Small factories that bond, seal or grease parts in batches still lay much of their glue by hand. The bead varies, and the operator is tied to the work. They need a benchtop glue dispensing robot: the operator fixes the parts on it, teaches a path once with a hand-held control, and starts each cycle with a button.

It runs up to two shifts a day in an ordinary workshop at 10 to 35 °C, with dust but no washing down. It takes standard Luer dispensing tips, mains through an IEC C14 lead, and shop air. Its glue supply belongs to the product. Two people must be able to lift it onto a bench.

It is a middle-priced product: cost matters, but so does a bead that repeats. The maker is a machine builder with general machining, sheet metal, welding and assembly. Suppliers can provide castings, mouldings, extrusions, surface finishes, circuit boards and standard machine components.

| Need | Target or limit |
|---|---|
| Yearly volume | 500 |
| Working travel | 300 x 300 mm, 100 mm vertically |
| Speed | 500 mm/s level, 300 mm/s vertically |
| Load | 5 kg of work, 2 kg of tool |
| Repeatability | 0.1 mm |
| Height of work that passes under the tip | 90 mm |
| Glue on board | at least 0.8 litre, fed at up to 0.5 MPa |
| Shop air | 0.5 to 0.9 MPa |
| Mains | 110 or 220 V, 350 W |
| Space on the bench, glue supply included, loose leads aside | 800 wide, 700 deep, 700 high |
| Mass, glue supply included, empty | 55 kg |
| Stop button or power cut | tool does not fall, glue shuts off, no restart by itself |
| Access to the drives | a 12 mm test finger reaches no moving part of them |

## Design

## What the loads ask

The work weighs 5 kg and the tool 2 kg. I estimate the moving table at 2.5 kg, the head at 3.7 kg and the vertical slide at 1.4 kg. So Y moves 7.5 kg, X 7.1 kg and Z 3.4 kg. Process forces at a glue tip are negligible. Acceleration, overhang and the vertical weight of 3.4 x 9.81 = 33 N set the sizes.

## What moves, and what stands still

| Layout | At the brief's limits | Verdict |
|---|---|---|
| Fixed bridge, moving table | Y moves 7.5 kg; a 200 mm table with 300 mm travel needs 500 mm of depth | chosen |
| Moving bridge over a fixed table | beam 3.5 kg, columns 3.1 kg and loaded head 7.1 kg: about 14 kg on Y | half the acceleration from the same motor |
| Arm on one column | same beam and load, held at one end: 16 times the sag of a beam resting on both ends | loses on bead height |

The base is 460 mm wide. The columns stand outside it, making 520 mm, and leave its full width to table and electrics.

## One belt drive, used three times

A screw of 10 mm lead must turn at 3,000 rpm for 500 mm/s, where a stepper has little torque left. A 20-tooth pulley of 3 mm pitch gives 60 mm a turn, so 500 mm/s is 500 rpm.

- **Force:** a NEMA 23 stepper gives about 0.6 N m there. On a pitch radius of 9.55 mm that is 62 N, or 8 m/s² for the loaded table before friction. Holding torque of 1.2 N m gives 125 N.
- **Resolution:** at 6,400 steps a turn, one step is 0.009 mm.
- **Z:** lifting takes 33 N of the 62 N.

Motor, pulley, idler, tensioner, belt clamp and home sensor are alike on all axes. The price is that a belt does not hold Z by itself. Its motor therefore has a spring-applied 1 N m brake, good for 105 N against 33 N. A long tension spring also takes part of the slide's weight off the motor.

The idler slides back 8 mm, so that the belt lifts over its flanges. An M3 jack screw then tensions it.

## Guides and overhang

Y runs on two MGN15 rails 72 mm apart. With 5 kg at the table's side edge, the far rail is pulled up with 49 x 114 / 72 = 78 N.

X has two MGN12 rails 58 mm apart. The valve hangs 153 mm ahead of their blocks: 2 kg there makes 3 N m, and the head about 4 N m more. That is 7 / 0.058 = 120 N, shared by two blocks. Z needs only one MGN15 rail with two blocks. There, 2 kg hung 56 mm ahead of the blocks makes 1.1 N m, or 26 N on blocks 43 mm apart. All these loads are small for such guides: one MGN12C block is rated at about 2.8 kN, one MGN15C at 4.6 kN.

Each rail lies on a milled seat with a 1 mm shoulder. A rib under each carriage aligns the blocks of its first rail.

## Keeping fingers out without bellows

Each carriage is a channel whose cheeks reach round a fixed cover strip. The slots left open are about 11 mm on Y and X and 11.5 mm on Z, less than the 12 mm finger. The covers keep out drips but not fine dust; there, only the blocks' own wipers help.

## Square by dowels

Dowels set the sides and Y bed to both bulkheads, and the columns to base and beam. Where two dowels share a joint, one has a slot. The left column is the datum, with two dowels at each end. The right one has a single dowel at each end, so it can lean within its bolts' play while X is trimmed square to Y.

## A valve that fails shut

A 20 mm piston lifts a 4 mm needle by 2 mm off a 60° seat. Air and a spring shut it. The spring gives 7.7 N/mm x 8 mm = 62 N when shut and 77 N when open. At 0.5 MPa the piston lifts with 0.5 x 302 = 151 N, which leaves 74 N for seal drag. The nozzle ends in a Luer cone.

The tank holds 0.99 litre to the brim. At its relief pressure of 0.7 MPa the 4 mm wall sees 0.7 x 100 / 8 = 9 MPa, and the 5 mm floor, taken as freely supported at its edge, 1.24 x 0.7 x (50 / 5)² = 87 MPa. Counted to the gasket's outer edge, the lid pushes with 6.5 kN, or about 90 MPa in each of two M8 swing bolts. 304 yields at about 205 MPa. Still to be worked out are the lid's bending between its two ears, weakened by ports and groove, the lugs with their welds, and what tightening adds to the bolts.

## Pieces and how they are made

At 500 a year, long pieces with a constant section repay an extrusion die. Milled from solid, the 3.5 kg beam would start as a 12 kg billet. Seats, carriage faces and holes are machined afterwards. Flat pieces are laser-cut and need no tooling.

| Pieces | Material | Process |
|---|---|---|
| Sides, nose, bed, columns, beam, Z housing, carriages, covers, air box case | 6063-T6 | extrude, saw, machine seats and holes |
| Bulkheads, nose caps, end plates, valve holder | 6061-T6 | laser, drill |
| Table, tool plate | 6061-T6 | laser oversize, drill, mill the edge |
| Beam back, motor hood, column caps, air box caps and back | 5052-H32 | laser, fold where needed |
| Bottom plate, idler slides, jack blocks | S235 | laser, drill or tap, weld the feet's nuts to the bottom plate, zinc |
| Rear panel, belt jaws, home flags, pendant hanger | DC01 | laser, fold or tap where needed, zinc |
| Decks, chain bracket | 304 | laser, fold |
| Valve bodies | 6061-T6, hard anodised | turn, drill |
| Piston, nozzle; needle | 303; 420 | turn; needle hardened and ground |
| Tank | 304 | saw, laser, weld; lid milled |

Guides, motors, belts, idlers, drives, controller, supply, pendant, switches, cable chain and air fittings are bought.

## Wires, tubes and the stop chain

A 24 V, 14.6 A supply feeds three drives at 1.8 A each. The stop button opens the circuit that feeds the drives' relay, the Z brake's coil and the air solenoid, so all three drop together. The relay stays out until the start button arms it again.

The X and Z leads climb inside the right column into the beam. Z leads and three 5 mm tubes cross to the head in a cable chain. The pendant hangs on a folded hanger on the outer face of the right column, and leans back so that its weight keeps it on the two studs. The table passes it by 72 mm. On the inner face that would be only 5 mm, a wider fixture would strike it, and a hand would have to reach into the work space for it.

## Assembly and service

Each axis is built and belted on the bench. Sides and bed go onto the rear bulkhead, then the front one closes the frame. Nose, electrics, decks and Y cover follow, then left column, beam, right column and Z unit. Valve, air box, pendant and tank come last.

The X belt is tensioned through a hole in the right column. The Y belt is reached through the front bulkhead with the nose off, and its lock screws through a vent in the floor.

## Check against the brief

| Target | Verdict |
|---|---|
| 500 a year | processes suit it; not costed |
| Two shifts, 10 to 35 °C, dust | not shown: heat in base and motor hood at 35 °C, and the life of belts, seals and chain leads, are to be worked out; rails and home sensors to be tested in dust |
| Travel 300 x 300 x 100 | met; buffers stand 1 mm beyond |
| 500 and 300 mm/s | met on paper at 62 N; to be tested loaded |
| 5 kg and 2 kg | met, including work at the table's side edge: 78 N on Y and 120 N on X, against at least 2.8 kN for a single block |
| Repeatability 0.1 mm | step 0.009 mm; to be tested with a homing before each cycle, as the guard's door will cause |
| Work 90 mm high | met: the tip rises to 103 mm above the table |
| 0.8 litre at 0.5 MPa | volume met: 0.99 litre to the brim; tank to be pressure-tested once lid, lugs and bolts are worked out; feed met even with shop air at its lowest: emptied in a minute, the tank would draw 0.99 x 0.6 / 0.1 = 6 litres of free air, too little for a drop that counts in a G1/4 regulator set just above 0.5 MPa |
| Shop air 0.5 to 0.9 MPa | 74 N, less the regulator's drop, left for seal drag at the low end; to be tested |
| Mains 350 W | met: drives 5.4 A, the rest 0.75 A; 6.15 x 24 = 148 W from the supply, or 185 W from the mains at 80 % efficiency; C14 inlet, and a supply for 110 or 220 V |
| 800 x 700 x 700 | met without the guard named below: about 790 x 620 x 620, from the tank to the pendant on the right column; the guard's fit is still to be worked out |
| 55 kg | about 47 kg without that guard, estimated, or 24 kg for each of two people; to be weighed, and lifted by two, with it |
| Stop and power cut | brake 105 N against 33 N, valve sprung shut, relay stays out; to be tested |
| Test finger | slots of 11 to 11.5 mm; whether the 0.5 mm left on Z covers the tolerances of housing and cover is to be worked out; to be tested |

Weak spots I accept:

- There are no encoders, so a lost step shows only at the next homing.
- X and Y have no brakes and can coast when the power is cut. The danger in that stays open until the locked guard below exists.
- The table is 200 mm deep under 300 mm of travel, so larger work overhangs it.

One I do not accept, and a need missed until it is cured: the work space itself is unguarded, so table, head or tip can crush or pierce a hand. Before release it needs a clear guard, with the pendant outside, whose door opens the stop chain and stays locked until X and Y have coasted to rest, all within the bench space and the 8 kg left under the mass limit. The model does not yet have this guard, its door or its lock. To be worked out are how it fits between head and pendant, which pass 17 mm apart, how it closes round the moving tubes and cable chain, and at the back, which is open under the beam, and how the lock knows that X and Y stand still, without encoders and with the power cut.

design.py (build123d, millimetres) builds the pieces and their assembly, and ends with product, the parts list, where each made piece names the folder of its shop programs. Its other words: bodies: what moves as one, the first standing still; joins: how the copies of a body hold; joints: a tree, each at 0 in the pose drawn; stops: copies that meet at the end of a range; couples: gears, screws, belts and cables; springs: their two ends; cables: drawn only; order: each copy with the way it comes from, and how far; show: about six seconds of the product at work; beside: lies by the product; slings: cloth or cord fast to two bodies; carries: the load of its use; yearly: how many are made in a year; spec: the ratings, loads, sizes and flows of such a product; drives: what moves each axis; tools: tool points with their payload. Part 1 of 4:

FILE: design.py
"""Benchtop glue dispensing robot: three belt-driven axes, 300 x 300 x 100, with needle valve, air box, pressure tank and pendant."""

import math
from functools import cache
from typing import NamedTuple

from build123d import *


RIGHT, BACK, UP = Vector(1, 0, 0), Vector(0, 1, 0), Vector(0, 0, 1)
LEFT, FRONT, DOWN = -RIGHT, -BACK, -UP
BOTH = (-1, 1)
STANDING = (Align.CENTER, Align.CENTER, Align.MIN)
CUT = Mode.SUBTRACT

# ---------------------------------------------------------------- holes
PITCH = {3: 0.5, 4: 0.7, 5: 0.8, 6: 1.0, 8: 1.25, 10: 1.5, 12: 1.75}
CLEARANCE = {3: 3.4, 4: 4.5, 5: 5.5, 6: 6.6, 8: 9.0, 10: 11.0}
COUNTERBORE = {3: 6.5, 4: 8.0, 5: 9.5, 6: 11.0}
COUNTERSINK = 2.24  # ISO 10642 head, times the thread
G18, G18_PITCH, G14, G14_PITCH = 9.728, 0.907, 13.157, 1.337  # ISO 228 pipe threads G1/8 and G1/4
DRILL_POINT = 118


class Holes(NamedTuple):
    """A pattern of like holes: their mouths, and the way into the metal."""
    at: list
    way: Vector
    d: float
    depth: float
    blind: bool = False
    thread: float = 0
    thread_depth: float = 0
    pitch: float = 0
    bore: float = 0
    bore_depth: float = 0
    sink: float = 0
    reamed: bool = False
    flat: bool = False
    stretch: Vector = None  # a slot: from the centre of one end to that of the other


def drilled(d, at, way, depth, **more):
    return Holes([Vector(p) for p in at], way, d, depth, **more)


def clear(m, at, way, depth):
    return drilled(CLEARANCE[m], at, way, depth)


def sunk(m, at, way, depth):
    return drilled(CLEARANCE[m], at, way, depth, sink=COUNTERSINK * m)


def bored(m, at, way, depth, under_head):
    return drilled(CLEARANCE[m], at, way, depth, bore=COUNTERBORE[m], bore_depth=depth - under_head)


def tapped(m, at, way, length, blind=True, pitch=None):
    pitch = pitch or PITCH[m]
    return drilled(round(m - pitch, 1), at, way, length + 3 * pitch * blind, blind=blind, thread=m, thread_depth=length, pitch=pitch)


def slot_of(h, at):
    """The mouth of a slot."""
    with BuildSketch(Plane(at, h.stretch, h.way)) as mouth:
        SlotCenterToCenter(h.stretch.length, h.d)
    return mouth.sketch


def point_of(d):
    """Length of a twist drill's point."""
    return d / 2 / math.tan(math.radians(DRILL_POINT / 2))


def drill(*patterns):
    """Cuts the patterns from the part being built."""
    for h in patterns:
        if h.stretch:
            for p in h.at:
                extrude(slot_of(h, p), h.depth, dir=h.way, mode=CUT)
            continue
        mouths = [Plane(p, z_dir=h.way) for p in h.at]
        with Locations(*mouths):
            if h.blind or not h.thread:
                Cylinder(h.d / 2, h.depth, align=STANDING, mode=CUT)
            if h.thread:
                Cylinder(h.thread / 2, h.thread_depth, align=STANDING, mode=CUT)
            if h.bore:
                Cylinder(h.bore / 2, h.bore_depth, align=STANDING, mode=CUT)
            if h.sink:
                Cone(h.sink / 2, h.d / 2, (h.sink - h.d) / 2, align=STANDING, mode=CUT)
        if h.blind and not h.flat:
            with Locations(*[m.offset(h.depth) for m in mouths]):
                Cone(h.d / 2, 0, point_of(h.d), align=STANDING, mode=CUT)


# ---------------------------------------------------------------- sketches and plain features
def outline(points, *voids, plane=Plane.XY):
    """A polygon less its voids; a third number rounds that corner."""
    with BuildSketch(plane) as sketch:
        for loop, mode in [(points, Mode.ADD), *[(v, CUT) for v in voids]]:
            with BuildSketch(mode=Mode.PRIVATE) as face:
                Polygon(*[p[:2] for p in anticlockwise(loop)], align=None)
                for radius in {p[2] for p in loop if len(p) > 2}:
                    corners = [Vector(p[:2]) for p in loop if p[2:] == (radius,)]
                    fillet([v for v in face.vertices() if any((Vector(v) - c).length < 1e-4 for c in corners)], radius)
            add(face.sketch, mode=mode)
    return sketch.sketch


def anticlockwise(loop):
    area = sum(p[0] * q[1] - q[0] * p[1] for p, q in zip(loop, loop[1:] + loop[:1]))
    return loop if area > 0 else loop[::-1]


def oblong(u0, u1, v0, v1, radius=0):
    return [(u, v, radius) if radius else (u, v) for u, v in ((u0, v0), (u1, v0), (u1, v1), (u0, v1))]


def flipped(points, hand=-1):
    return [(hand * p[0], *p[1:]) for p in points]


def symmetric(half):
    """The whole outline from its right half."""
    return half + [p for p in flipped(half)[::-1] if p[0]]


def bent_strip(path, t, r):
    """The section of sheet that lies to the left of a path of straight legs, with inner radius r."""
    points = [Vector(p) for p in path]
    ways = [(q - p).normalized() for p, q in zip(points, points[1:])]
    left = [Vector(-w.Y, w.X) for w in ways]
    near, far = [path[0]], [tuple(points[0] + left[0] * t)[:2]]
    for p, a, b, n, m in zip(points[1:], ways, ways[1:], left, left[1:]):
        turns_left = a.cross(b).Z > 0
        near.append((p.X, p.Y, r + t * turns_left))
        far.append((*tuple(p + (n + m) * (t / (1 + n.dot(m))))[:2], r + t * (not turns_left)))
    return near + [path[-1], tuple(points[-1] + left[-1] * t)[:2]] + far[::-1]


def cut_length(section, start, end):
    """A length of extruded profile along X."""
    extrude(outline(*section, plane=Plane.YZ.offset(start)), end - start, dir=RIGHT)


def turned(profile, mode=Mode.ADD):
    """A round body about Z from (diameter, z) corners."""
    revolve(outline([(p[0] / 2, *p[1:]) for p in profile], plane=Plane.XZ), Axis.Z, mode=mode)


def groove(d, z0, z1):
    turned(oblong(d, d + 40, z0, z1), CUT)


def block(x0, x1, y0, y1, z0, z1, mode=Mode.ADD):
    with Locations(((x0 + x1) / 2, (y0 + y1) / 2, (z0 + z1) / 2)):
        Box(abs(x1 - x0), abs(y1 - y0), abs(z1 - z0), mode=mode)


def peg(d, at, way, length, mode=Mode.ADD):
    with Locations(Plane(Vector(at), z_dir=Vector(way))):
        Cylinder(d / 2, length, align=STANDING, mode=mode)


def hexagon(flats):
    return [(flats / math.sqrt(3) * math.cos(math.radians(a)), flats / math.sqrt(3) * math.sin(math.radians(a))) for a in range(0, 360, 60)]


def slab(points, z0, z1, mode=Mode.ADD, plane=Plane.XY):
    extrude(outline(points, plane=plane.offset(z0)), z1 - z0, dir=plane.z_dir, mode=mode)


def facing(at, way):
    return Plane(Vector(at), z_dir=Vector(way)).location


def spot(frame, *point):
    return (frame * Pos(*point)).position


def heading(frame, way):
    return spot(frame, way) - frame.position


# ================================================================ main sizes
base_half, base_z, base_height = 230, 30, 108
side_front, side_rear = 62, 573
column_width, column_depth, column_y, column_top = 30, 100, 448, 498
beam_z = 446
table_y, head_x, slide_z = 180, -142, 466
y_middle, z_middle = 310, 456
y_travel, x_travel, z_travel = 300, 300, 100

# One belt drive serves all three axes. Its frame: X from the motor to the idler, Z from the motor's face toward the carriage
floor_t, channel_half = 6, 20
carriage_z = 32  # top of the ball blocks
belt_z, belt_width, belt_inner, belt_back = 9.5, 15, 9.15, 1.25  # HTD 3M on 20 teeth
mm_per_turn = 60
motor_bolts, motor_pilot, motor_length = 47.14, 38.1, 56  # NEMA 23
sensor_x, sensor_screw_x, sensor_screw_y = 33, 25.5, 3.5
brake_d, brake_length = 52, 34  # on the back of the Z motor
slide_screw_back, slide_screw_y, jack_ahead, jack_screw_y = 8, 13, 18, 13
tensioner_t, jack_y, key_hole = 8, 6.5, 8
idler_slack, idler_take_up = 8, 3  # the idler's travel; lifting the belt over a flange takes 4.5
anchor_screw_x, anchor_screw_y = 4, 5.5
under_head = 5  # metal under the carriages' screws
fence_w, fence_h = 2.5, 1.5  # the rib under each carriage, against which the blocks of its first rail are set
buffer_d, buffer_h, buffer_z, buffer_gap, buffer_stud = 15, 15, 38, 1, 6

# Of two dowels in one joint, the first stands in a round hole and the second in a slot that points at it
dowel_d, dowel_press, dowel_slip = 6, 5.98, 6.02
small_dowel, small_press, small_slip = 4, 3.98, 4.02
dowel_float = 1


class Guide(NamedTuple):
    """Sizes of a miniature linear guide."""
    name: str
    rail_w: float
    rail_h: float
    height: float
    gap: float
    block_w: float
    block_l: float
    across: float
    along: float
    tap_depth: float
    pitch: float


rail_bore, rail_bore_depth = 6, 4.5  # the counterbores of both rails
MGN15 = Guide("MGN15", 15, 10, 16, 4, 32, 42, 25, 20, 4, 40)  # MGN15C
MGN12 = Guide("MGN12", 12, 8, 13, 3, 27, 35, 20, 15, 3.5, 25)  # MGN12C


class Drive(NamedTuple):
    """One axis, in the frame of its belt drive."""
    name: str
    frame: Location
    centres: float
    guide: Guide
    rails: tuple
    rail_middle: float
    rail_length: float
    rail_screws: int
    rail_screw_step: float
    carriage: float
    block_step: float
    anchor: float
    fence: float
    buffer_y: float

    @property
    def seat(self):
        return carriage_z - self.guide.height

    @property
    def screw_xs(self):
        return [(k - (self.rail_screws - 1) / 2) * self.rail_screw_step for k in range(self.rail_screws)]

    @property
    def carriage_frame(self):
        return self.frame * Pos(self.carriage, 0, carriage_z)

    @property
    def anchor_frame(self):
        return self.frame * Pos(self.carriage + self.anchor, 0, 0)


y_motor_y, y_motor_z = 542, 111
x_motor_x, x_motor_y = -198, 491
z_motor_y, z_motor_z, z_belt_offset = 394, 558, 16
long_centres, short_centres = 396, 210  # belts 852-3M and 480-3M
y_drive = Drive("Y", Plane((0, y_motor_y, y_motor_z), FRONT, UP).location, long_centres, MGN15, (-36, 36), y_motor_y - y_middle, 460, 12, 40, y_motor_y - table_y, 80, -22, -20, 0)
x_drive = Drive("X", Plane((x_motor_x, x_motor_y, beam_z), RIGHT, FRONT).location, long_centres, MGN12, (29, -29), -x_motor_x, 440, 9, 50, head_x - x_motor_x, 48, 12, 42.5, 0)
z_drive = Drive("Z", Plane((head_x + z_belt_offset, z_motor_y, z_motor_z), DOWN, FRONT).location, short_centres, MGN15, (-30,), z_motor_z - z_middle, 220, 6, 40, z_motor_z - slide_z, 43, 8, -14, -7)
drives = (y_drive, x_drive, z_drive)


def drive_holes(axis):
    """What each axis profile gets for its motor, rails, sensor and tensioner."""
    return {
        "motor pilot": drilled(motor_pilot + 0.1, [(0, 0, floor_t)], DOWN, floor_t),
        "idler pin": drilled(13, [(axis.centres + (idler_take_up - idler_slack) / 2, 0, floor_t)], DOWN, floor_t, stretch=RIGHT * (idler_slack + idler_take_up)),
        "sensor lead": drilled(5, [(sensor_x, 0, floor_t)], DOWN, floor_t),
        "rails": tapped(3, [(axis.rail_middle + x, y, axis.seat) for y in axis.rails for x in axis.screw_xs], DOWN, 6),
        "sensor": tapped(3, [(sensor_screw_x, s * sensor_screw_y, floor_t) for s in BOTH], DOWN, floor_t, False),
        "idler slide": tapped(5, [(axis.centres - slide_screw_back, s * slide_screw_y, floor_t) for s in BOTH], DOWN, floor_t, False),
        "jack block": tapped(3, [(axis.centres + jack_ahead, s * jack_screw_y, floor_t) for s in BOTH], DOWN, floor_t, False),
    }


def motor_holes(sides=BOTH, blind=True):
    return tapped(4, [(a * motor_bolts / 2, b * motor_bolts / 2, 0) for a in BOTH for b in sides], UP, 7 if blind else floor_t, blind)


def carriage_holes(axis, t):
    g = axis.guide
    blocks = [(a * axis.block_step / 2 + b * g.along / 2, y + c * g.across / 2, t) for y in axis.rails for a in BOTH for b in BOTH for c in BOTH]
    return {
        "blocks": bored(3, blocks, DOWN, t, under_head),
        "anchor": bored(3, [(axis.anchor + s * anchor_screw_x, anchor_screw_y, t) for s in BOTH], DOWN, t, under_head),
    }


def dowel_slot(d, at, toward, way, depth, **more):
    return drilled(d, [at], way, depth, stretch=(Vector(toward) - Vector(at)).normalized() * dowel_float, **more)


def mill_seats(seats, start, end, seat, land):
    for y0, y1 in seats:
        block(start, end, y0, y1, seat, land, CUT)


# ================================================================ base
side_length, side_width = side_rear - side_front, 27
side_webs = (28, 78)
bottom_t, deck_t, deck_groove, deck_lip = 3, 1.5, 4, 1.5
bed_half, deck_play = 60, 0.6
groove_top, groove_bottom = base_height - deck_lip, base_height - deck_lip - deck_t - 0.4
deck_inner, deck_outer = bed_half - deck_groove + deck_play, base_half - side_width + deck_groove - deck_play
column_bolts = (15, 85)  # from the column's front face
duct_d, duct_z = 20, 53
bottom_screw_in, bottom_screw_ys = 16, (85, 240, 395, 550)
side_dowel = (22, side_webs[0])  # in each end, from the outer face
column_dowels = {-1: side_webs[::-1], 1: side_webs[1:]}


def side_section(hand):
    slot = [(17, base_height), (17, 106), (19, 106), (19, 102), (9, 102), (9, 106), (11, 106), (11, base_height)]
    groove = [(side_width, groove_bottom), (side_width - deck_groove, groove_bottom), (side_width - deck_groove, groove_top), (side_width, groove_top)]
    outer = [(0, 0), (5, 0), (5, bottom_t), (side_width, bottom_t), *groove, (side_width, base_height), *slot, (0, base_height, 1)]
    voids = [oblong(4, side_width - 4, z0, z1, 2) for z0, z1 in ((11, 22), (34, 72), (84, 97))]
    return [flipped(loop, hand) for loop in (outer, *voids)]


def side_holes(hand):
    column, inward = column_y - side_front, BACK * hand
    holes = {
        "front": tapped(5, [(0, hand * side_width / 2, z) for z in side_webs], RIGHT, 13),
        "rear": tapped(5, [(side_length, hand * side_width / 2, z) for z in side_webs], LEFT, 13),
        "column": tapped(6, [(column + y, 0, z) for y in column_bolts for z in side_webs], inward, 16),
        "dowels": drilled(dowel_press, [(column + column_depth / 2, 0, z) for z in column_dowels[hand]], inward, 12, blind=True, reamed=True),
        **{f"{end} dowel": drilled(small_press, [(x, hand * side_dowel[0], side_dowel[1])], way, 8, blind=True, reamed=True) for end, x, way in (("front", 0, RIGHT), ("rear", side_length, LEFT))},
        "bottom": tapped(4, [(y - side_front, hand * bottom_screw_in, bottom_t) for y in bottom_screw_ys], UP, 8, False),
    }
    if hand > 0:
        holes["duct"] = drilled(duct_d, [(column + column_depth / 2, 0, duct_z)], inward, side_width)
    return holes


def make_side(hand):
    with BuildPart() as side:
        cut_length(side_section(hand), 0, side_length)
        drill(*side_holes(hand).values())
    return side.part


# The nose: a 45 degree button panel over a set-back switch panel
cap_t, nose_wall = 5, 3
nose_half = base_half - cap_t
nose_setback, nose_chin, nose_crease = 24, 35, 72
nose_slope = base_height - nose_crease
nose_profile = [(nose_setback, 0), (nose_setback, nose_chin), (0, nose_chin, 1), (0, nose_crease, 1), (nose_slope, base_height, 1), (side_front, base_height)]
nose_bosses = [(5.5, 40.5), (5.5, 60), (45, 101.5)]
button_step, button_x, button_hole, stop_hole = 40, -15, 19, 22  # 19 and 22 mm panel switches
button_xs = [button_x + k * button_step for k in range(6)]
slope_middle, slope_way = Vector(0, nose_slope / 2, nose_crease + nose_slope / 2), Vector(0, 1, -1).normalized()
switch_z, rocker_xs, rocker_cut = 16, (76, 145), (28.5, 22)
socket_x, socket_cut, jack_posts = -127, (20, 11.4), 25  # D-sub shell size E
window_r = 2
nose_earth = (-135, 14, nose_bosses[1][1])  # on the back of the middle rib


def nose_section():
    top, lean = base_height - nose_wall, nose_wall * math.sqrt(2)
    inside = [(side_front, top), (49, top), (49, 97.5, 1), (41, 97.5, 1), (41, top), (nose_slope + lean - nose_wall, top), (nose_wall, nose_crease + nose_wall - lean),
              (nose_wall, 64), (nose_earth[1], 64, 1), (nose_earth[1], 56, 1), (nose_wall, 56, 1), (nose_wall, 44.5, 1), (9.5, 44.5, 1), (9.5, nose_chin + nose_wall, 1),
              (nose_setback + nose_wall, nose_chin + nose_wall, 2), (nose_setback + nose_wall, 0)]
    return [nose_profile + inside]


nose_windows = [(x, *rocker_cut) for x in rocker_xs] + [(socket_x, *socket_cut)]
nose_holes = {
    "buttons": drilled(button_hole + 0.5, [slope_middle + RIGHT * x for x in (*button_xs[:4], button_xs[5])], slope_way, nose_wall),
    "stop": drilled(stop_hole + 0.5, [slope_middle + RIGHT * button_xs[4]], slope_way, nose_wall),
    "posts": tapped(3, [(socket_x + s * jack_posts / 2, nose_setback, switch_z) for s in BOTH], BACK, nose_wall, False),
    "left": tapped(4, [(-nose_half, y, z) for y, z in nose_bosses], RIGHT, 9),
    "right": tapped(4, [(nose_half, y, z) for y, z in nose_bosses], LEFT, 9),
    "earth": tapped(4, [nose_earth], FRONT, 8),
}


def make_nose():
    with BuildPart() as nose:
        cut_length(nose_section(), -nose_half, nose_half)
        for x, w, h in nose_windows:
            slab(oblong(x - w / 2, x + w / 2, switch_z - h / 2, switch_z + h / 2, window_r), -nose_setback - nose_wall, -nose_setback, CUT, Plane.XZ)
        drill(*nose_holes.values())
    return nose.part


plate_t = 10
cap_screw_zs = (16, 92)
bed_bolts = [(45, 11.5), (45, -25)]  # in the Y drive's frame
frame_bolts = [(s * (base_half - side_width / 2), z) for s in BOTH for z in side_webs] + [(s * y, y_motor_z - base_z + z) for s in BOTH for y, z in bed_bolts]
front_screw_xs = (-204, -30, 30, 204)
bed_dowel = (54, bed_bolts[1][1])


def frame_dowel_holes(face, way):
    """Both bulkheads carry the sides and the bed on dowels, which set the bed level with the bridge and parallel to the sides."""
    first, second = [(s * bed_dowel[0], y_motor_z - base_z + bed_dowel[1], face) for s in BOTH]
    sides = [(s * (base_half - side_dowel[0]), side_dowel[1], face) for s in BOTH]
    return {"dowels": drilled(small_slip, [first, *sides], way, plate_t, reamed=True), "dowel slot": dowel_slot(small_slip, second, first, way, plate_t)}


def cap_blank(hand):
    return outline(flipped([*nose_profile, (side_front, 0)], hand))


def cap_holes(hand):
    return {"screws": sunk(4, [(hand * y, z, cap_t) for y, z in nose_bosses + [(side_front - plate_t / 2, z) for z in cap_screw_zs]], DOWN, cap_t)}


def make_nose_cap(hand):
    with BuildPart() as cap:
        extrude(cap_blank(hand), cap_t)
        drill(*cap_holes(hand).values())
    return cap.part


def front_plate_blank():  # its two bays are open below, and leave the switches' plugs free
    return outline(symmetric([(62, bottom_t), (62, 70, 8), (196, 70, 8), (196, bottom_t), (nose_half, bottom_t), (nose_half, base_height - nose_wall)]))


front_plate_holes = {
    "frame": bored(5, [(x, z, plate_t) for x, z in frame_bolts], DOWN, plate_t, 4.5),
    **frame_dowel_holes(plate_t, DOWN),
    "key": drilled(key_hole, [(jack_y, y_motor_z - base_z - tensioner_t / 2, plate_t)], DOWN, plate_t),  # to the Y belt's jack screw, with the nose off
    "left": tapped(4, [(-nose_half, z, plate_t / 2) for z in cap_screw_zs], RIGHT, 9),
    "right": tapped(4, [(nose_half, z, plate_t / 2) for z in cap_screw_zs], LEFT, 9),
    "bottom": tapped(4, [(x, bottom_t, plate_t / 2) for x in front_screw_xs], BACK, 9),
}


def make_front_plate():
    with BuildPart() as plate:
        extrude(front_plate_blank(), plate_t)
        drill(*front_plate_holes.values())
    return plate.part


panel_t, panel_half = 1.5, 203
panel_screws = [(x, z) for x in (-197, 0, 197) for z in (10, 98)]
fan_at, fan_bolts = (130, 54), 50  # 60 mm fan
inlet_at, inlet_cut, inlet_bolts = (-150, 54), (28, 32), 40  # IEC 60320 C14 with fuse drawer
gland_at, pedal_at, panel_earth_at, frame_earth_at = (-90, 40), (-90, 72), (-160, 84), (-45, 30)
deck_x, deck_r, deck_tab_half, deck_tab_z, deck_screw_z = (deck_inner + deck_outer) / 2, 1.5, 12, 92.5, 97.5


def rear_plate_blank():
    sill = groove_bottom - deck_r
    deck_way = [(deck_outer + 1, base_height), (deck_outer + 1, sill, 0.5), (deck_inner - 1, sill, 0.5), (deck_inner - 1, base_height)]
    return outline(symmetric([(base_half, 0), (base_half, base_height, 1), *deck_way]), *[flipped(oblong(62, 190, 16, 92, 8), s) for s in BOTH])


rear_plate_holes = {
    "frame": bored(5, [(x, z, 0) for x, z in frame_bolts], UP, plate_t, 4.5),
    "panel": tapped(3, [(x, z, 0) for x, z in panel_screws], UP, plate_t, False),
    **frame_dowel_holes(0, UP),
    "earth": tapped(4, [(*frame_earth_at, 0), *[(s * deck_x, deck_screw_z, 0) for s in BOTH]], UP, plate_t, False),
}


def make_rear_plate():
    with BuildPart() as plate:
        extrude(rear_plate_blank(), plate_t)
        drill(*rear_plate_holes.values())
    return plate.part


fan_screws = [(fan_at[0] + a * fan_bolts / 2, fan_at[1] + b * fan_bolts / 2) for a in BOTH for b in BOTH]
inlet_screws = [(inlet_at[0] + s * inlet_bolts / 2, inlet_at[1]) for s in BOTH]


def rear_panel_blank():
    top, near, far = base_height - 0.5, deck_x - deck_tab_half - 1, deck_x + deck_tab_half + 1
    notch = [(far, top, 1), (far, deck_tab_z - 0.5, 1), (near, deck_tab_z - 0.5, 1), (near, top, 1)]
    with BuildSketch() as panel:
        add(outline(symmetric([(panel_half, 4, 3), (panel_half, top, 3), *notch])))
        for k in range(-3, 4):
            with Locations((fan_at[0], fan_at[1] + 7 * k)):
                SlotOverall(round(2 * math.sqrt(27 ** 2 - (7 * k) ** 2)), 4.5, mode=CUT)
        with Locations(inlet_at):
            RectangleRounded(*inlet_cut, 2, mode=CUT)
        with Locations(*panel_screws, *inlet_screws):
            Circle(CLEARANCE[3] / 2, mode=CUT)
        with Locations(*fan_screws, panel_earth_at):
            Circle(CLEARANCE[4] / 2, mode=CUT)
        with Locations(gland_at, pedal_at):
            Circle(12.5 / 2, mode=CUT)
    return panel.sketch


def make_rear_panel():
    with BuildPart() as panel:
        extrude(rear_panel_blank(), panel_t)
    return panel.part


# The bottom plate carries the feet and the electrics
feet = [(s * 178.5, y) for y in (43, 545) for s in BOTH]
weld_nut_pilot = 12.5  # DIN 929 M10
bottom_screws = [(s * (base_half - bottom_screw_in), y) for s in BOTH for y in bottom_screw_ys] + [(x, side_front - plate_t / 2) for x in front_screw_xs]
supply_at, supply_bolts = (-135, 385), (50, 150)
controller_at, controller_bolts = (-135, 170), (100, 150)
driver_x, driver_ys, driver_bolts = 135, (290, 345, 400), 112
board_at, board_size, board_bolts, spacer_h = (135, 170), (100, 80), (92, 72), 8
earth_at = (-120, 530)  # the stud for the inlet's earth lead, which it shares with no other
bonds = {"supply": (-120, 502), "rear panel": (-120, 544), "rear plate": (-120, 558), "nose": (-64, 76)}  # each further earth lead has a screw of its own
vent_step, lock_screw_y = 12, y_motor_y - long_centres + slide_screw_back  # a key reaches the Y tensioner's lock screws through one of the vents


def corners(at, size):
    return [(at[0] + a * size[0] / 2, at[1] + b * size[1] / 2) for a in BOTH for b in BOTH]


driver_screws = [(driver_x + s * driver_bolts / 2, y) for y in driver_ys for s in BOTH]
bottom_holes = {
    "units": tapped(3, [(*p, bottom_t) for p in corners(controller_at, controller_bolts) + driver_screws + corners(board_at, board_bolts)], DOWN, bottom_t, False),
    "earth": tapped(4, [(*p, bottom_t) for p in (earth_at, *bonds.values())], DOWN, bottom_t, False),
}


def bottom_plate_blank():
    with BuildSketch() as plate:
        add(outline(oblong(-nose_half + 0.5, nose_half - 0.5, nose_setback + nose_wall + 0.5, side_rear - 0.5, 2)))
        with Locations(*feet):
            Circle(weld_nut_pilot / 2 + 0.1, mode=CUT)
        with Locations(*bottom_screws, *corners(supply_at, supply_bolts)):
            Circle(CLEARANCE[4] / 2, mode=CUT)
        with Locations((0, lock_screw_y - 2 * vent_step)), GridLocations(0, vent_step, 1, 7):
            SlotOverall(100, 6, mode=CUT)
    return plate.sketch


def make_bottom_plate():
    with BuildPart() as plate:
        extrude(bottom_plate_blank(), bottom_t)
        drill(*bottom_holes.values())
    return plate.part


# Each deck slides in from the rear. A tab folds down behind the rear plate, where one screw on a toothed washer holds and earths it
deck_half, deck_length = (deck_outer - deck_inner) / 2, side_length + plate_t
deck_path = [(deck_length - 10, 0), (deck_length, 0), (deck_length, deck_tab_z - groove_bottom)]
deck_outline = [(deck_half, 0.2, 1), (deck_half, deck_length - deck_r, 1)]


@cache
def make_deck():
    with BuildPart() as deck:
        slab(symmetric(deck_outline), 0, deck_t)
        slab(bent_strip(deck_path, deck_t, deck_r), -deck_tab_half, deck_tab_half, plane=Plane.YZ)
        drill(clear(4, [(0, deck_length, deck_screw_z - groove_bottom)], BACK, deck_t))
    return deck.part


# ================================================================ Y axis
bed_start, bed_end = y_motor_y - side_rear, y_motor_y - side_front
bed_land, bed_depth, motor_room = y_drive.seat + 1, 30, 30
bed_seats = [(-51, y_drive.rails[0] + MGN15.rail_w / 2), (y_drive.rails[1] - MGN15.rail_w / 2 - 1, 51)]
end_plate_t, end_block_t, end_block_h, end_block_screw = 6, 12, 26, 37.5
guard_y, guard_z = 55, 35  # the bed's walls keep fingers from the belt
end_block_xs = (bed_start + end_block_t / 2, bed_end - end_block_t / 2)


def bed_section():
    rise = base_z - y_motor_z
    groove = [(bed_half, groove_bottom + rise), (bed_half - deck_groove, groove_bottom + rise), (bed_half - deck_groove, groove_top + rise), (bed_half, groove_top + rise)]
    half = [(motor_room, 0), (motor_room, -bed_depth, 1), (bed_half, -bed_depth, 1), *groove, (bed_half, guard_z, 1), (guard_y, guard_z, 1), (guard_y, bed_land),
            (channel_half, bed_land), (channel_half, floor_t)]
    return [symmetric(half), *[flipped(oblong(34, 56, -20, 6, 2), s) for s in BOTH]]


bed_holes = {
    **drive_holes(y_drive),
    "end blocks": tapped(4, [(x, s * end_block_screw, y_drive.seat) for x in end_block_xs for s in BOTH], DOWN, 10, False),
    "motor": motor_holes(),
    "rear": tapped(5, [(bed_start, s * y, z) for s in BOTH for y, z in bed_bolts], RIGHT, 13),
    "front": tapped(5, [(bed_end, s * y, z) for s in BOTH for y, z in bed_bolts], LEFT, 13),
    **{f"{end} dowels": drilled(small_press, [(x, s * bed_dowel[0], bed_dowel[1]) for s in BOTH], way, 8, blind=True, reamed=True) for end, x, way in (("rear", bed_start, RIGHT), ("front", bed_end, LEFT))},
}


def make_y_bed():
    with BuildPart() as bed:
        cut_length(bed_section(), bed_start, bed_end)
        mill_seats(bed_seats, bed_start, bed_end, y_drive.seat, bed_land)
        drill(*bed_holes.values())
    return bed.part


y_cover_top, y_cover_lip, y_cover_wall, y_cover_screw = 55, 46, 2.5, (56, 50.5)
end_plate_bottom, end_plate_screw = 29.5, (45, 35)


def fluted(places, face, width, depth):
    """Small grooves in a face, in the order of the places."""
    way = math.copysign(width / 2, places[-1] - places[0])
    return [p for u in places for p in ((u - way, face), (u - way / 2, face - depth), (u + way / 2, face - depth), (u + way, face))]


def y_cover_section():
    under = y_cover_top - y_cover_wall
    return [symmetric([(52, under, 2), (52, y_cover_lip, 1), (bed_half, y_cover_lip, 1), (bed_half, y_cover_top, 1), *fluted(range(54, 32, -3), y_cover_top, 1.2, 0.4)])]


y_cover_holes = {name: tapped(3, [(x, s * y_cover_screw[0], y_cover_screw[1]) for s in BOTH], way, 8) for name, x, way in (("rear", bed_start, RIGHT), ("front", bed_end, LEFT))}


def make_y_cover():
    with BuildPart() as cover:
        cut_length(y_cover_section(), bed_start, bed_end)
        drill(*y_cover_holes.values())
    return cover.part


def end_block_blank():
    return outline(symmetric([(29.5, 14, 6), (29.5, 0), (50, 0), (50, end_block_h, 1)]))


end_block_holes = {
    "bed": bored(4, [(s * end_block_screw, end_block_h, end_block_t / 2) for s in BOTH], FRONT, end_block_h, 13),
    "plate": tapped(4, [(s * end_plate_screw[0], end_plate_screw[1] - y_drive.seat, end_block_t) for s in BOTH], DOWN, end_block_t, False),
    "buffer": tapped(4, [(y_drive.buffer_y, buffer_z - y_drive.seat, end_block_t)], DOWN, end_block_t, False),
}


@cache
def make_end_block():
    with BuildPart() as end:
        extrude(end_block_blank(), end_block_t)
        drill(*end_block_holes.values())
    return end.part


def end_plate_blank():
    return outline(oblong(-bed_half, bed_half, end_plate_bottom, y_cover_top, 1))


end_plate_holes = {
    "cover": clear(3, [(s * y_cover_screw[0], y_cover_screw[1], end_plate_t) for s in BOTH], DOWN, end_plate_t),
    "block": bored(4, [(s * end_plate_screw[0], end_plate_screw[1], end_plate_t) for s in BOTH], DOWN, end_plate_t, 2),
}


@cache
def make_end_plate():
    with BuildPart() as plate:
        extrude(end_plate_blank(), end_plate_t)
        drill(*end_plate_holes.values())
    return plate.part


saddle_length, saddle_half, saddle_t, saddle_h, cheek_t = 120, 72, 12, 27, 11
table_screws = [(a * (saddle_half - cheek_t / 2), b * 30) for a in BOTH for b in BOTH]
table_dowels = [(s * (saddle_half - cheek_t / 2), 0, 0) for s in BOTH]


def channel_section(y0, y1, t, cheek, h, underside):
    return [[*underside, (y1, h), (y1 - cheek, h), (y1 - cheek, t, 0.5), (y0 + cheek, t, 0.5), (y0 + cheek, h), (y0, h)]]


def rebated(y0, y1, w, h):
    """An underside that steps up over the profile's walls at both edges"""
    return [(y0, h), (y0 + w, h, 0.5), (y0 + w, 0), (y1 - w, 0), (y1 - w, h, 0.5), (y1, h)]


def add_fence(axis, length):
    block(-length / 2, length / 2, axis.fence, axis.fence + fence_w, -fence_h, 0)


def saddle_section():
    roof = guard_z + 1 - carriage_z
    way = [(guard_y - 1, 0), (guard_y - 1, roof, 1), (bed_half + 1, roof, 1), (bed_half + 1, 0)]  # over the bed's wall
    return channel_section(-saddle_half, saddle_half, saddle_t, cheek_t, saddle_h, [(-saddle_half, 0), *flipped(way)[::-1], *way, (saddle_half, 0)])


saddle_holes = {
    **carriage_holes(y_drive, saddle_t),
    "table": tapped(5, [(y, x, saddle_h) for x, y in table_screws], DOWN, 10),
    "dowels": drilled(small_press, [(y, x, saddle_h) for x, y, _ in table_dowels], DOWN, 8, blind=True, reamed=True),
}


def make_saddle():
    with BuildPart() as saddle:
        cut_length(saddle_section(), -saddle_length / 2, saddle_length / 2)
        add_fence(y_drive, saddle_length)
        drill(*saddle_holes.values())
    return saddle.part


table_size, table_t, table_r, grid_step, grid_count = (300, 200), 10, 3, 20, (14, 10)
table_z = y_motor_z + carriage_z + saddle_h
fixture_screws = corners((0, 0), (60, 140))
table_grid = [((i - (grid_count[0] - 1) / 2) * grid_step, (j - (grid_count[1] - 1) / 2) * grid_step) for j in range(grid_count[1]) for i in range(grid_count[0])]
table_holes = {
    "grid": tapped(4, [(x, y, table_t) for x, y in table_grid if all(math.dist((x, y), p) > 8 for p in table_screws + fixture_screws)], DOWN, table_t, False),
    "saddle": bored(5, [(*p, table_t) for p in table_screws], DOWN, table_t, 4.5),
    "fixture": bored(4, [(*p, table_t) for p in fixture_screws], DOWN, table_t, 4.5),
    "dowel": drilled(small_slip, table_dowels[:1], UP, 6, blind=True, reamed=True),
    "dowel slot": dowel_slot(small_slip, *table_dowels[::-1], UP, 6, blind=True),
}


def table_blank():
    return outline(oblong(-table_size[0] / 2, table_size[0] / 2, -table_size[1] / 2, table_size[1] / 2, table_r))


def make_table():
    with BuildPart() as table:
        extrude(table_blank(), table_t)
        drill(*table_holes.values())
    return table.part


# ================================================================ bridge
column_length, column_inner, column_outer, column_end = column_top - base_z, 6, 3, 8  # walls
beam_half, beam_rear, beam_land, beam_lip = 52, -57, x_drive.seat + 1, 35  # the lips leave a gap of 10 to the cover, too narrow for a finger
beam_start, beam_end = -base_half - x_motor_x, base_half - x_motor_x
beam_bolts = [(s * 41, z) for s in BOTH for z in (13, -30)]
# The left column is the datum, with two dowels at each end. The right one has one at each end: they set the beam's height, and leave it
# free to lean within its bolts' play, so that X is trimmed square to Y before the bolts are drawn tight.
beam_dowels = {-1: [(-27, 13), (27, 13)], 1: [(-27, 13)]}
beam_duct_z = -22
beam_room = 32  # half the channel in its back, which leaves the chucks of drill and tap room at the motor's holes
cover_screw_x, cover_screw_z = 250, 15.5
spare_hole_x, spare_hole_z = 241, 40  # in the columns' fronts, half hidden by the cover
box_screw_zs = (260, 430)
column_cap_t = 2
column_cap_screws = [(column_width / 2, y) for y in (column_end / 2, column_depth - column_end / 2)]

# The pendant's hanger sits on the outer face of the right column
pendant_lean, pendant_yaw, pendant_roll = 21, 24.5, 8  # it leans back, so that its weight keeps it on the studs; the head passes it by 17, the table by 72
hanger_frame = Pos(base_half + column_width, 410, 270) * Rot(-pendant_lean, 0, 0)
hanger_screws = [(0, 58, -10), (0, 58, 18)]


def column_section(hand):
    loops = [oblong(0, column_depth, 0, column_width, 1), oblong(column_end, column_depth - column_end, column_inner, column_width - column_outer, 2)]
    return [[(p[0], -hand * p[1], p[2]) for p in loop] for loop in loops]


def column_holes(hand):
    """Along X from the foot, Y from the front face, Z from the inner face; hand is 1 on the right."""
    out, outer = DOWN * hand, -hand * column_width
    to_beam = lambda y, z: (beam_z - base_z + y, x_motor_y - column_y - z)
    bolts = [(z, y) for z in side_webs for y in column_bolts] + [to_beam(*p) for p in beam_bolts]
    dowels = {"side": [(z, column_depth / 2, 0) for z in column_dowels[hand]], "beam": [(*to_beam(*p), 0) for p in beam_dowels[hand]]}
    holes = {
        "bolts": bored(6, [(*p, outer) for p in bolts], -out, column_width, column_inner),
        "dowels": drilled(dowel_slip, [pair[0] for pair in dowels.values()], out, column_inner, reamed=True),
        "buffer": tapped(4, [(*to_beam(x_drive.buffer_y, buffer_z), 0)], out, 8),
        "cover": tapped(4, [(beam_z - base_z + s * cover_screw_z, 0, -hand * (cover_screw_x - base_half)) for s in BOTH], BACK, column_end, False),
        "spare": drilled(5, [(beam_z - base_z + s * spare_hole_z, 0, -hand * (spare_hole_x - base_half)) for s in BOTH], BACK, column_end),
        "top": tapped(4, [(column_length, y, -hand * x) for x, y in column_cap_screws], LEFT, 8),
        "foot": tapped(4, [(0, y, -hand * x) for x, y in column_cap_screws], RIGHT, 8),
    }
    if hand > 0:
        holes["ducts"] = drilled(duct_d, [(duct_z, column_depth / 2, 0), (*to_beam(0, beam_duct_z), 0)], out, column_inner)
        holes["key"] = drilled(key_hole, [(*to_beam(jack_y, -tensioner_t / 2), 0)], out, column_width)  # to the X belt's jack screw
        holes["hanger"] = tapped(3, [(p.Z - base_z, p.Y - column_y, outer) for p in [spot(hanger_frame, q) for q in hanger_screws]], -out, column_outer, False)
    else:
        holes |= {f"{name} dowel slot": dowel_slot(dowel_slip, second, first, out, column_inner) for name, (first, second) in dowels.items()}
        holes["air box"] = tapped(4, [(z - base_z, column_depth, outer / 2) for z in box_screw_zs], FRONT, column_end, False)
    return holes


def make_column(hand):
    with BuildPart() as column:
        cut_length(column_section(hand), 0, column_length)
        drill(*column_holes(hand).values())
    return column.part


def column_cap_blank():
    with BuildSketch() as cap:
        RectangleRounded(column_width, column_depth, 1)
        with Locations(*[(0, y - column_depth / 2) for _, y in column_cap_screws]):
            Circle(CLEARANCE[4] / 2, mode=CUT)
    return cap.sketch


@cache
def make_column_cap():
    with BuildPart() as cap:
        extrude(column_cap_blank(), column_cap_t)
    return cap.part


beam_seats = [(x_drive.rails[0] - MGN12.rail_w / 2, 38), (-38, x_drive.rails[1] + MGN12.rail_w / 2 + 1)]
chain_y, chain_fixed_x, chain_screw_back, chain_screw_y = 521, -119, 15, 10
chain_duct_x, chain_duct_y, chain_duct_d, beam_wall = -160, 503, 16, 4
beam_clip_at = (-185, 510)
back_screws = [(x, s * 41) for x in (-200, 0, 200) for s in BOTH]


def beam_section():
    half = [(beam_room, 0), (beam_room, beam_rear, 1), (beam_half, beam_rear, 1), (beam_half, beam_lip, 1.5), (47, beam_lip, 1.5), (47, beam_land), (channel_half, beam_land), (channel_half, floor_t)]
    return [symmetric(half), *[flipped(oblong(beam_room + beam_wall, beam_half - beam_wall, z0, z1, 2), s) for s in BOTH for z0, z1 in ((-24, 7), (-52, -36))]]


beam_holes = {
    **drive_holes(x_drive),
    "motor": motor_holes(),
    "back": tapped(3, [(x - x_motor_x, y, beam_rear) for x, y in back_screws], UP, 5, False),
    "duct": drilled(chain_duct_d, [(chain_duct_x - x_motor_x, beam_half, x_motor_y - chain_duct_y)], FRONT, beam_half - beam_room),
    "chain": tapped(3, [(chain_fixed_x - chain_screw_back - x_motor_x, beam_half, x_motor_y - chain_y + s * chain_screw_y) for s in BOTH], FRONT, 4, False),
    "clip": tapped(4, [(beam_clip_at[0] - x_motor_x, beam_half, x_motor_y - beam_clip_at[1])], FRONT, beam_wall, False),
    **{f"{end} bolts": tapped(6, [(x, *p) for p in beam_bolts], way, 16) for end, x, way in (("left", beam_start, RIGHT), ("right", beam_end, LEFT))},
    **{f"{end} dowels": drilled(dowel_press, [(x, *p) for p in beam_dowels[s]], LEFT * s, 12, blind=True, reamed=True) for end, x, s in (("left", beam_start, -1), ("right", beam_end, 1))},
}


def make_beam():
    with BuildPart() as beam:
        cut_length(beam_section(), beam_start, beam_end)
        mill_seats(beam_seats, beam_start, beam_end, x_drive.seat, beam_land)
        drill(*beam_holes.values())
    return beam.part


def beam_back_blank():
    with BuildSketch() as back:
        RectangleRounded(2 * base_half - 1, 2 * beam_half - 2, 2)
        with Locations(*back_screws):
            Circle(CLEARANCE[3] / 2, mode=CUT)
        with Locations((x_motor_x + 14, 0)), GridLocations(9, 0, 8, 1):
            SlotOverall(44, 4, rotation=90, mode=CUT)
    return back.sketch


def make_beam_back():
    with BuildPart() as back:
        extrude(beam_back_blank(), panel_t)
    return back.part


beam_cover_half, beam_cover_h, beam_cover_t, beam_cover_wall, flute_step = 256, 41, 8, 2.5, 5.25


def beam_cover_section():
    under = beam_cover_t - beam_cover_wall
    half = [(cover_screw_z - 4, under), (cover_screw_z - 4, 0), (cover_screw_z + 4, 0), (cover_screw_z + 4, under), (32.5, under), (38.5, 3), (38.5, 0), (beam_cover_h, 0), (beam_cover_h, 4.5, 1), (33, beam_cover_t)]
    return [half + fluted([k * flute_step for k in range(2, -3, -1)], beam_cover_t, 1.4, 0.6) + flipped(half)[::-1]]


beam_cover_holes = {"screws": clear(4, [(a * cover_screw_x, b * cover_screw_z, beam_cover_t) for a in BOTH for b in BOTH], DOWN, beam_cover_t)}


def make_beam_cover():
    with BuildPart() as cover:
        cut_length(beam_cover_section(), -beam_cover_half, beam_cover_half)
        drill(*beam_cover_holes.values())
    return cover.part


carriage_length, carriage_half, carriage_t, arm_t = 82, 51, 10, 8
arm_h = x_motor_y - carriage_z - z_motor_y
arm_y, arm_screw_x = carriage_half - arm_t / 2, 36
x_carriage_holes = {
    **carriage_holes(x_drive, carriage_t),
    "body": tapped(4, [(a * arm_screw_x, b * arm_y, arm_h) for a in BOTH for b in BOTH], DOWN, 12),
    "dowels": drilled(small_press, [(z_belt_offset, s * arm_y, arm_h) for s in BOTH], DOWN, 8, blind=True, reamed=True),
}


def x_carriage_section():
    return channel_section(-carriage_half, carriage_half, carriage_t, arm_t, arm_h, rebated(-carriage_half, carriage_half, 5, beam_lip + 1 - carriage_z))


def make_x_carriage():
    with BuildPart() as carriage:
        cut_length(x_carriage_section(), -carriage_length / 2, carriage_length / 2)
        add_fence(x_drive, carriage_length)
        drill(*x_carriage_holes.values())
    return carriage.part


# ================================================================ Z unit
z_body_top, z_body_bottom, z_half, z_wall, z_front = 590, 302, 50, 5, 36  # the walls leave a gap of 11 to the cover, too narrow for a finger
z_start, z_end, z_centre = z_motor_z - z_body_top, z_motor_z - z_body_bottom, -z_belt_offset
z_land = z_drive.seat + 1
z_seats = [(-40, z_drive.rails[0] + MGN15.rail_w / 2)]
z_end_t, z_cover_y, z_cover_t, z_cover_half, z_cover_screw = 8, 345, 3, 40, 15
z_end_screws = [(-44, 3), (12, 3), (-30, 9)]
spring_y, spring_z, top_post_x, slide_post_x = -54, 19, -22, 36
hood_screw_zs, hood_screw_in = (525, 575), 10
z_dowels = [(z_motor_z - beam_z + s * arm_y, 0, floor_t) for s in BOTH]


def z_body_section():
    y0, y1 = z_centre - z_half, z_centre + z_half
    return [[(y0, 0, 1), (y1, 0, 1), (y1, z_front, 1), (y1 - z_wall, z_front, 1), (y1 - z_wall, floor_t),
             (-channel_half, floor_t), (-channel_half, z_land), (-40, z_land), (-40, floor_t), (y0 + z_wall, floor_t), (y0 + z_wall, z_front, 1), (y0, z_front, 1)]]


z_body_holes = {
    **drive_holes(z_drive),
    "carriage": sunk(4, [(z_motor_z - beam_z + b * arm_y, z_centre + a * arm_screw_x, floor_t) for a in BOTH for b in BOTH], DOWN, floor_t),
    "dowel": drilled(small_slip, z_dowels[:1], DOWN, floor_t, reamed=True),
    "dowel slot": dowel_slot(small_slip, *z_dowels[::-1], DOWN, floor_t),
    "post": tapped(4, [(top_post_x, spring_y, floor_t)], DOWN, floor_t, False),
    "motor": motor_holes((-1,)),
    "motor through": motor_holes((1,), False),
    "top": tapped(3, [(z_start, *p) for p in z_end_screws], RIGHT, 9),
    "bottom": tapped(3, [(z_end, *p) for p in z_end_screws], LEFT, 9),
    **{name: tapped(3, [(z_motor_z - z, z_centre + s * z_half, hood_screw_in) for z in hood_screw_zs], FRONT * s, z_wall, False) for name, s in (("hood left", -1), ("hood right", 1))},
}


def make_z_body():
    with BuildPart() as body:
        cut_length(z_body_section(), z_start, z_end)
        mill_seats(z_seats, z_start, z_end, z_drive.seat, z_land)
        drill(*z_body_holes.values())
    return body.part


# The end plates lie about the housing's middle, Y from the back of the cover
z_end_y = z_cover_y + z_cover_t
z_end_heel = 2  # the bottom plate reaches past the housing's back, to leave metal round its countersinks
hood_t, hood_back, hood_bottom = 1.5, z_motor_y + motor_length + brake_length + 5, 512
bracket_screws = [(-34 + s * 9, 114) for s in BOTH]


def z_end_blank(top):
    return outline(symmetric([(z_half, 0, 6), (z_half, (hood_back if top else z_motor_y + z_end_heel) - z_end_y, 2)]))


def z_end_holes(top):
    holes = {
        "body": sunk(3, [(y - z_centre, z_motor_y - z - z_end_y, z_end_t * top) for y, z in z_end_screws], DOWN if top else UP, z_end_t),
        "cover": tapped(3, [(s * z_cover_screw, 0, z_end_t / 2) for s in BOTH], BACK, 7),
        "buffer": tapped(4, [(z_drive.buffer_y - z_centre, z_motor_y - buffer_z - z_end_y, z_end_t)], DOWN, z_end_t, False),
    }
    if top:
        holes["bracket"] = tapped(3, [(*p, z_end_t) for p in bracket_screws], DOWN, z_end_t, False)
    return holes


def make_z_end(top):
    with BuildPart() as plate:
        extrude(z_end_blank(top), z_end_t)
        drill(*z_end_holes(top).values())
    return plate.part


z_cover_length = z_body_top - z_body_bottom + 2 * z_end_t


def z_cover_section():
    half = [(z_cover_half, 0), (z_cover_half, z_cover_t, 1.5)]
    return [half + fluted(range(9, -10, -3), z_cover_t, 0.9, 0.3) + flipped(half)[::-1]]


z_cover_holes = {"screws": sunk(3, [(a * (z_cover_length - z_end_t) / 2, b * z_cover_screw, z_cover_t) for a in BOTH for b in BOTH], DOWN, z_cover_t)}


def make_z_cover():
    with BuildPart() as cover:
        cut_length(z_cover_section(), -z_cover_length / 2, z_cover_length / 2)
        drill(*z_cover_holes.values())
    return cover.part


z_slide_length, z_slide_half, z_slide_h = 86, 53, 19
tool_size, tool_t, tool_z, tool_rows, tool_screw_x = (110, 204), 10, 410, [86 - 36 * k for k in range(4)], 47.5
tool_y = z_motor_y - carriage_z - z_slide_h
z_slide_holes = {
    **carriage_holes(z_drive, carriage_t),
    "tool plate": tapped(5, [(slide_z - tool_z - z, z_centre + s * tool_screw_x, z_slide_h) for z in tool_rows[:2] for s in BOTH], DOWN, 9),
    "post": tapped(4, [(slide_post_x, spring_y, carriage_t)], DOWN, carriage_t, False),
}


def z_slide_section():
    y0, y1 = z_centre - z_slide_half, z_centre + z_slide_half
    return channel_section(y0, y1, carriage_t, cheek_t, z_slide_h, rebated(y0, y1, z_slide_half - z_half + z_wall + 1, z_front + 1 - carriage_z))


def make_z_slide():
    with BuildPart() as slide:
        cut_length(z_slide_section(), -z_slide_length / 2, z_slide_length / 2)
        add_fence(z_drive, z_slide_length)
        drill(*z_slide_holes.values())
    return slide.part


valve_screw_x, valve_screw_z = 13.5, 388
tool_holes = {
    "slide": bored(5, [(s * tool_screw_x, z, tool_t) for z in tool_rows for s in BOTH], DOWN, tool_t, 4.5),
    "bracket": tapped(4, [(s * valve_screw_x, valve_screw_z - tool_z, tool_t) for s in BOTH], DOWN, tool_t, False),
}


def tool_plate_blank():
    return outline(oblong(-tool_size[0] / 2, tool_size[0] / 2, -tool_size[1] / 2, tool_size[1] / 2, 1))


def make_tool_plate():
    with BuildPart() as plate:
        extrude(tool_plate_blank(), tool_t)
        drill(*tool_holes.values())
    return plate.part


# The motor hood: a back with two cheeks and a floor, its origin inside the back at the top plate
hood_r, hood_h = 1.5, z_body_top - hood_bottom
hood_cheek = hood_back - hood_t - z_motor_y + hood_screw_in + 5
hood_floor, hood_floor_half = hood_back - hood_t - z_motor_y - 1, z_half - 4
hood_lead, hood_lead_d = (-32, -24), 14
hood_clip = (-14, -34)  # on the left cheek
hood_screws = [(z - z_body_top, z_motor_y - hood_screw_in - hood_back + hood_t) for z in hood_screw_zs]
hood_half = z_half + 0.2

def make_motor_hood():
    with BuildPart() as hood:
        slab(bent_strip([(-hood_half, -hood_cheek), (-hood_half, 0), (hood_half, 0), (hood_half, -hood_cheek)], hood_t, hood_r), -hood_h + hood_r + hood_t, 0)
        slab(bent_strip([(0, -hood_h + 10), (0, -hood_h + hood_t), (-hood_floor, -hood_h + hood_t)], hood_t, hood_r), -hood_floor_half, hood_floor_half, plane=Plane.YZ)
        drill(clear(3, [(-hood_half - hood_t, y, z) for z, y in hood_screws], RIGHT, 2 * (hood_half + hood_t)))
        drill(drilled(hood_lead_d, [(hood_lead[0], 0, hood_lead[1])], BACK, hood_t), clear(4, [(-hood_half, *hood_clip)], LEFT, hood_t))
    return hood.part


# The cable chain: 20 mm links, a lower run on the beam, a loop, and an upper run that sags to the head
link_pitch, link_h, link_w, link_wall = 20, 20, 36, 3
chain_top_z = z_body_top + z_end_t
loop_ways = [15 + 23 * k for k in range(8)]
loop_rise = sum(link_pitch * math.sin(math.radians(a)) for a in loop_ways)
chain_sag = math.degrees(math.asin((column_top + link_h / 2 + loop_rise - chain_top_z) / (10 * link_pitch)))
link_ways = [0] * 9 + loop_ways + [180 + chain_sag] * 10 + [180]
link_pins = [Vector(0, 0)]
for a in link_ways:
    link_pins.append(link_pins[-1] + Vector(link_pitch, 0).rotate(Axis.Z, a))
chain_end_x = chain_fixed_x + link_pins[-1].X - chain_screw_back

bracket_t, bracket_r, bracket_half, bracket_x = 2, 2, 18, -32  # origin on the top plate, under the riser
bracket_y, bracket_foot, bracket_reach = 474, 18, 66
bracket_holes = [(x - bracket_x, y + z_end_y - bracket_y) for x, y in bracket_screws]
bracket_chain_holes = [(chain_end_x - head_x - bracket_x, chain_y + s * chain_screw_y - bracket_y) for s in BOTH]


def make_chain_bracket():
    with BuildPart() as bracket:
        slab(bent_strip([(-bracket_foot, 0), (0, 0), (0, link_h / 2), (bracket_reach, link_h / 2)], bracket_t, bracket_r), -bracket_half, bracket_half, plane=Plane.YZ)
        drill(clear(3, [(*p, 0) for p in bracket_holes + bracket_chain_holes], UP, link_h))
    return bracket.part


# ================================================================ pieces of the belt drive
idler_z, idler_width, idler_flange, idler_bore = belt_z - 1.5, belt_width + 3, 24, 5
pin_flats, pin_collar = 10, idler_z - 1
clip_z, clip_t, clip_groove = idler_z + idler_width + 0.05, 0.6, 3.2  # DIN 6799, above the idler's face, so that it goes on from the side
pin_top, pin_d, pin_shoulder = 28.5, idler_bore - 0.01, 6.5
pin_journal = [(pin_d - 0.8, pin_top), (pin_d, pin_top - 0.4), (pin_d, idler_z), (pin_shoulder, idler_z), (pin_shoulder, pin_collar)]
pin_stud = [(4.6, -tensioner_t), (6, 0.7 - tensioner_t), (6, 0)]
pin_grooves = [(clip_groove, clip_z, clip_z + 0.7), (4.6, -1.6, 0)]


def hex_pin(flats, z0, z1, upper, lower, grooves):
    """A pin turned from hexagon bar, which stays between z0 and z1."""
    with BuildPart() as pin:
        slab(hexagon(flats), z0, z1)
        for end in (upper, lower):
            turned([(0, end[0][1]), *end, (0, end[-1][1])])
        for cut in grooves:
            groove(*cut)
    return pin.part


@cache
def make_idler_pin():
    return hex_pin(pin_flats, 0, pin_collar, pin_journal, pin_stud, pin_grooves)


slide_front, jack_width = 9, 8


def idler_slide_blank():
    with BuildSketch() as slide:
        add(outline(oblong(-22, slide_front, -24, 24, 3)))
        with Locations(*[((idler_slack - idler_take_up) / 2 - slide_screw_back, s * slide_screw_y) for s in BOTH]):
            SlotCenterToCenter(idler_slack + idler_take_up, 5.8, mode=CUT)
    return slide.sketch


idler_slide_holes = {
    "pin": tapped(6, [(0, 0, tensioner_t)], DOWN, tensioner_t, False),
    "jack": tapped(3, [(slide_front, jack_y, tensioner_t / 2)], LEFT, 9),
}


@cache
def make_idler_slide():
    with BuildPart() as slide:
        extrude(idler_slide_blank(), tensioner_t)
        drill(*idler_slide_holes.values())
    return slide.part


def jack_block_blank():
    return outline(oblong(-jack_width / 2, jack_width / 2, -18, 18, 1))


jack_block_holes = {
    "floor": clear(3, [(0, s * jack_screw_y, 0) for s in BOTH], UP, tensioner_t),
    "jack": clear(3, [(jack_width / 2, jack_y, tensioner_t / 2)], LEFT, jack_width),
}


@cache
def make_jack_block():
    with BuildPart() as jack:
        extrude(jack_block_blank(), tensioner_t)
        drill(*jack_block_holes.values())
    return jack.part


anchor_half, anchor_back, anchor_bottom, anchor_heel = 15, 1, belt_z - 1, belt_z + belt_width + 0.5
belt_squeeze = 0.25  # the jaw presses the teeth into their gaps, so that the clamp has no backlash
anchor_face = belt_inner + belt_back - belt_squeeze
tooth_d, tooth_depth, tooth_xs = 2, 1.1, [3 * k for k in range(-4, 5)]
clamp_screws, jaw_t, flag_reach = [(s * 10, 28.5) for s in BOTH], 3, 29
anchor_holes = {
    "jaw": clear(3, [(x, anchor_face, z) for x, z in clamp_screws], FRONT, anchor_face - anchor_back),
    "carriage": tapped(3, [(s * anchor_screw_x, anchor_screw_y, carriage_z) for s in BOTH], DOWN, 6),
}


@cache
def make_belt_anchor():
    with BuildPart() as anchor:
        block(-anchor_half, anchor_half, anchor_back, anchor_face, anchor_bottom, carriage_z)
        block(-anchor_half, anchor_half, belt_inner, anchor_face, anchor_bottom, anchor_heel, CUT)
        with BuildSketch(Plane.XZ.offset(-belt_inner)):
            with Locations(*[(x, (anchor_bottom + anchor_heel) / 2 - tooth_d / 2) for x in tooth_xs]):
                SlotOverall(anchor_heel - anchor_bottom + tooth_d - 0.2, tooth_d, rotation=90)
        extrude(amount=tooth_depth, mode=CUT)
        drill(*anchor_holes.values())
    return anchor.part


def belt_jaw_blank():
    return outline(oblong(-anchor_half, anchor_half, anchor_bottom, carriage_z - 0.2, 1))


jaw_holes = {"anchor": clear(3, [(*p, jaw_t) for p in clamp_screws], DOWN, jaw_t)}


@cache
def make_belt_jaw():
    with BuildPart() as jaw:
        extrude(belt_jaw_blank(), jaw_t)
        drill(*jaw_holes.values())
    return jaw.part


def home_flag_blank():
    top, tip = carriage_z - 0.2, -flag_reach
    return outline([(anchor_half, top, 1), (-anchor_half, top, 1), (-anchor_half, 20, 1), (tip, 20), (tip, 12.5), (-6, 12.5, 1), (-6, 24, 1), (anchor_half, 24, 1)])


flag_holes = {"jaw": tapped(3, [(*p, jaw_t) for p in clamp_screws], DOWN, jaw_t, False)}


@cache
def make_home_flag():
    with BuildPart() as flag:
        extrude(home_flag_blank(), jaw_t)
        drill(*flag_holes.values())
    return flag.part


# A rubber buffer meets each end of each carriage's plate, near the belt's line. It stands on a spacer in the end block, column or end plate.
# It takes the loaded table's 1 J in 6 mm; the belt clamp would reach sensor or idler 2 mm later.
buffer_ends = [  # the axis, the face that carries the buffer, and the carriage's reach from the middle of its travel
    *[(y_drive, x, (y_travel + saddle_length) / 2) for x in (bed_start + end_block_t, bed_end - end_block_t)],
    *[(x_drive, x, (x_travel + carriage_length) / 2) for x in (beam_start, beam_end)],
    *[(z_drive, x, (z_travel + z_slide_length) / 2) for x in (z_start, z_end)],
]
buffer_spacers = [round(abs(x - axis.rail_middle) - reach - buffer_gap - buffer_h) for axis, x, reach in buffer_ends]

post_flats, post_collar, post_groove_z = 7, 4, spring_z - floor_t
post_d = 6
post_shank = [(post_d - 1, post_groove_z + 3), (post_d, post_groove_z + 2.5), (post_d, post_collar)]
post_stud = [(3, -floor_t), (4, 0.5 - floor_t), (4, 0)]
post_grooves = [(3.5, post_groove_z - 1, post_groove_z + 1), (3, -1.3, 0)]
spring_wire, spring_d, spring_coils, spring_free = 1, 12, 75, 96
spring_length = z_drive.carriage + slide_post_x - top_post_x - post_d
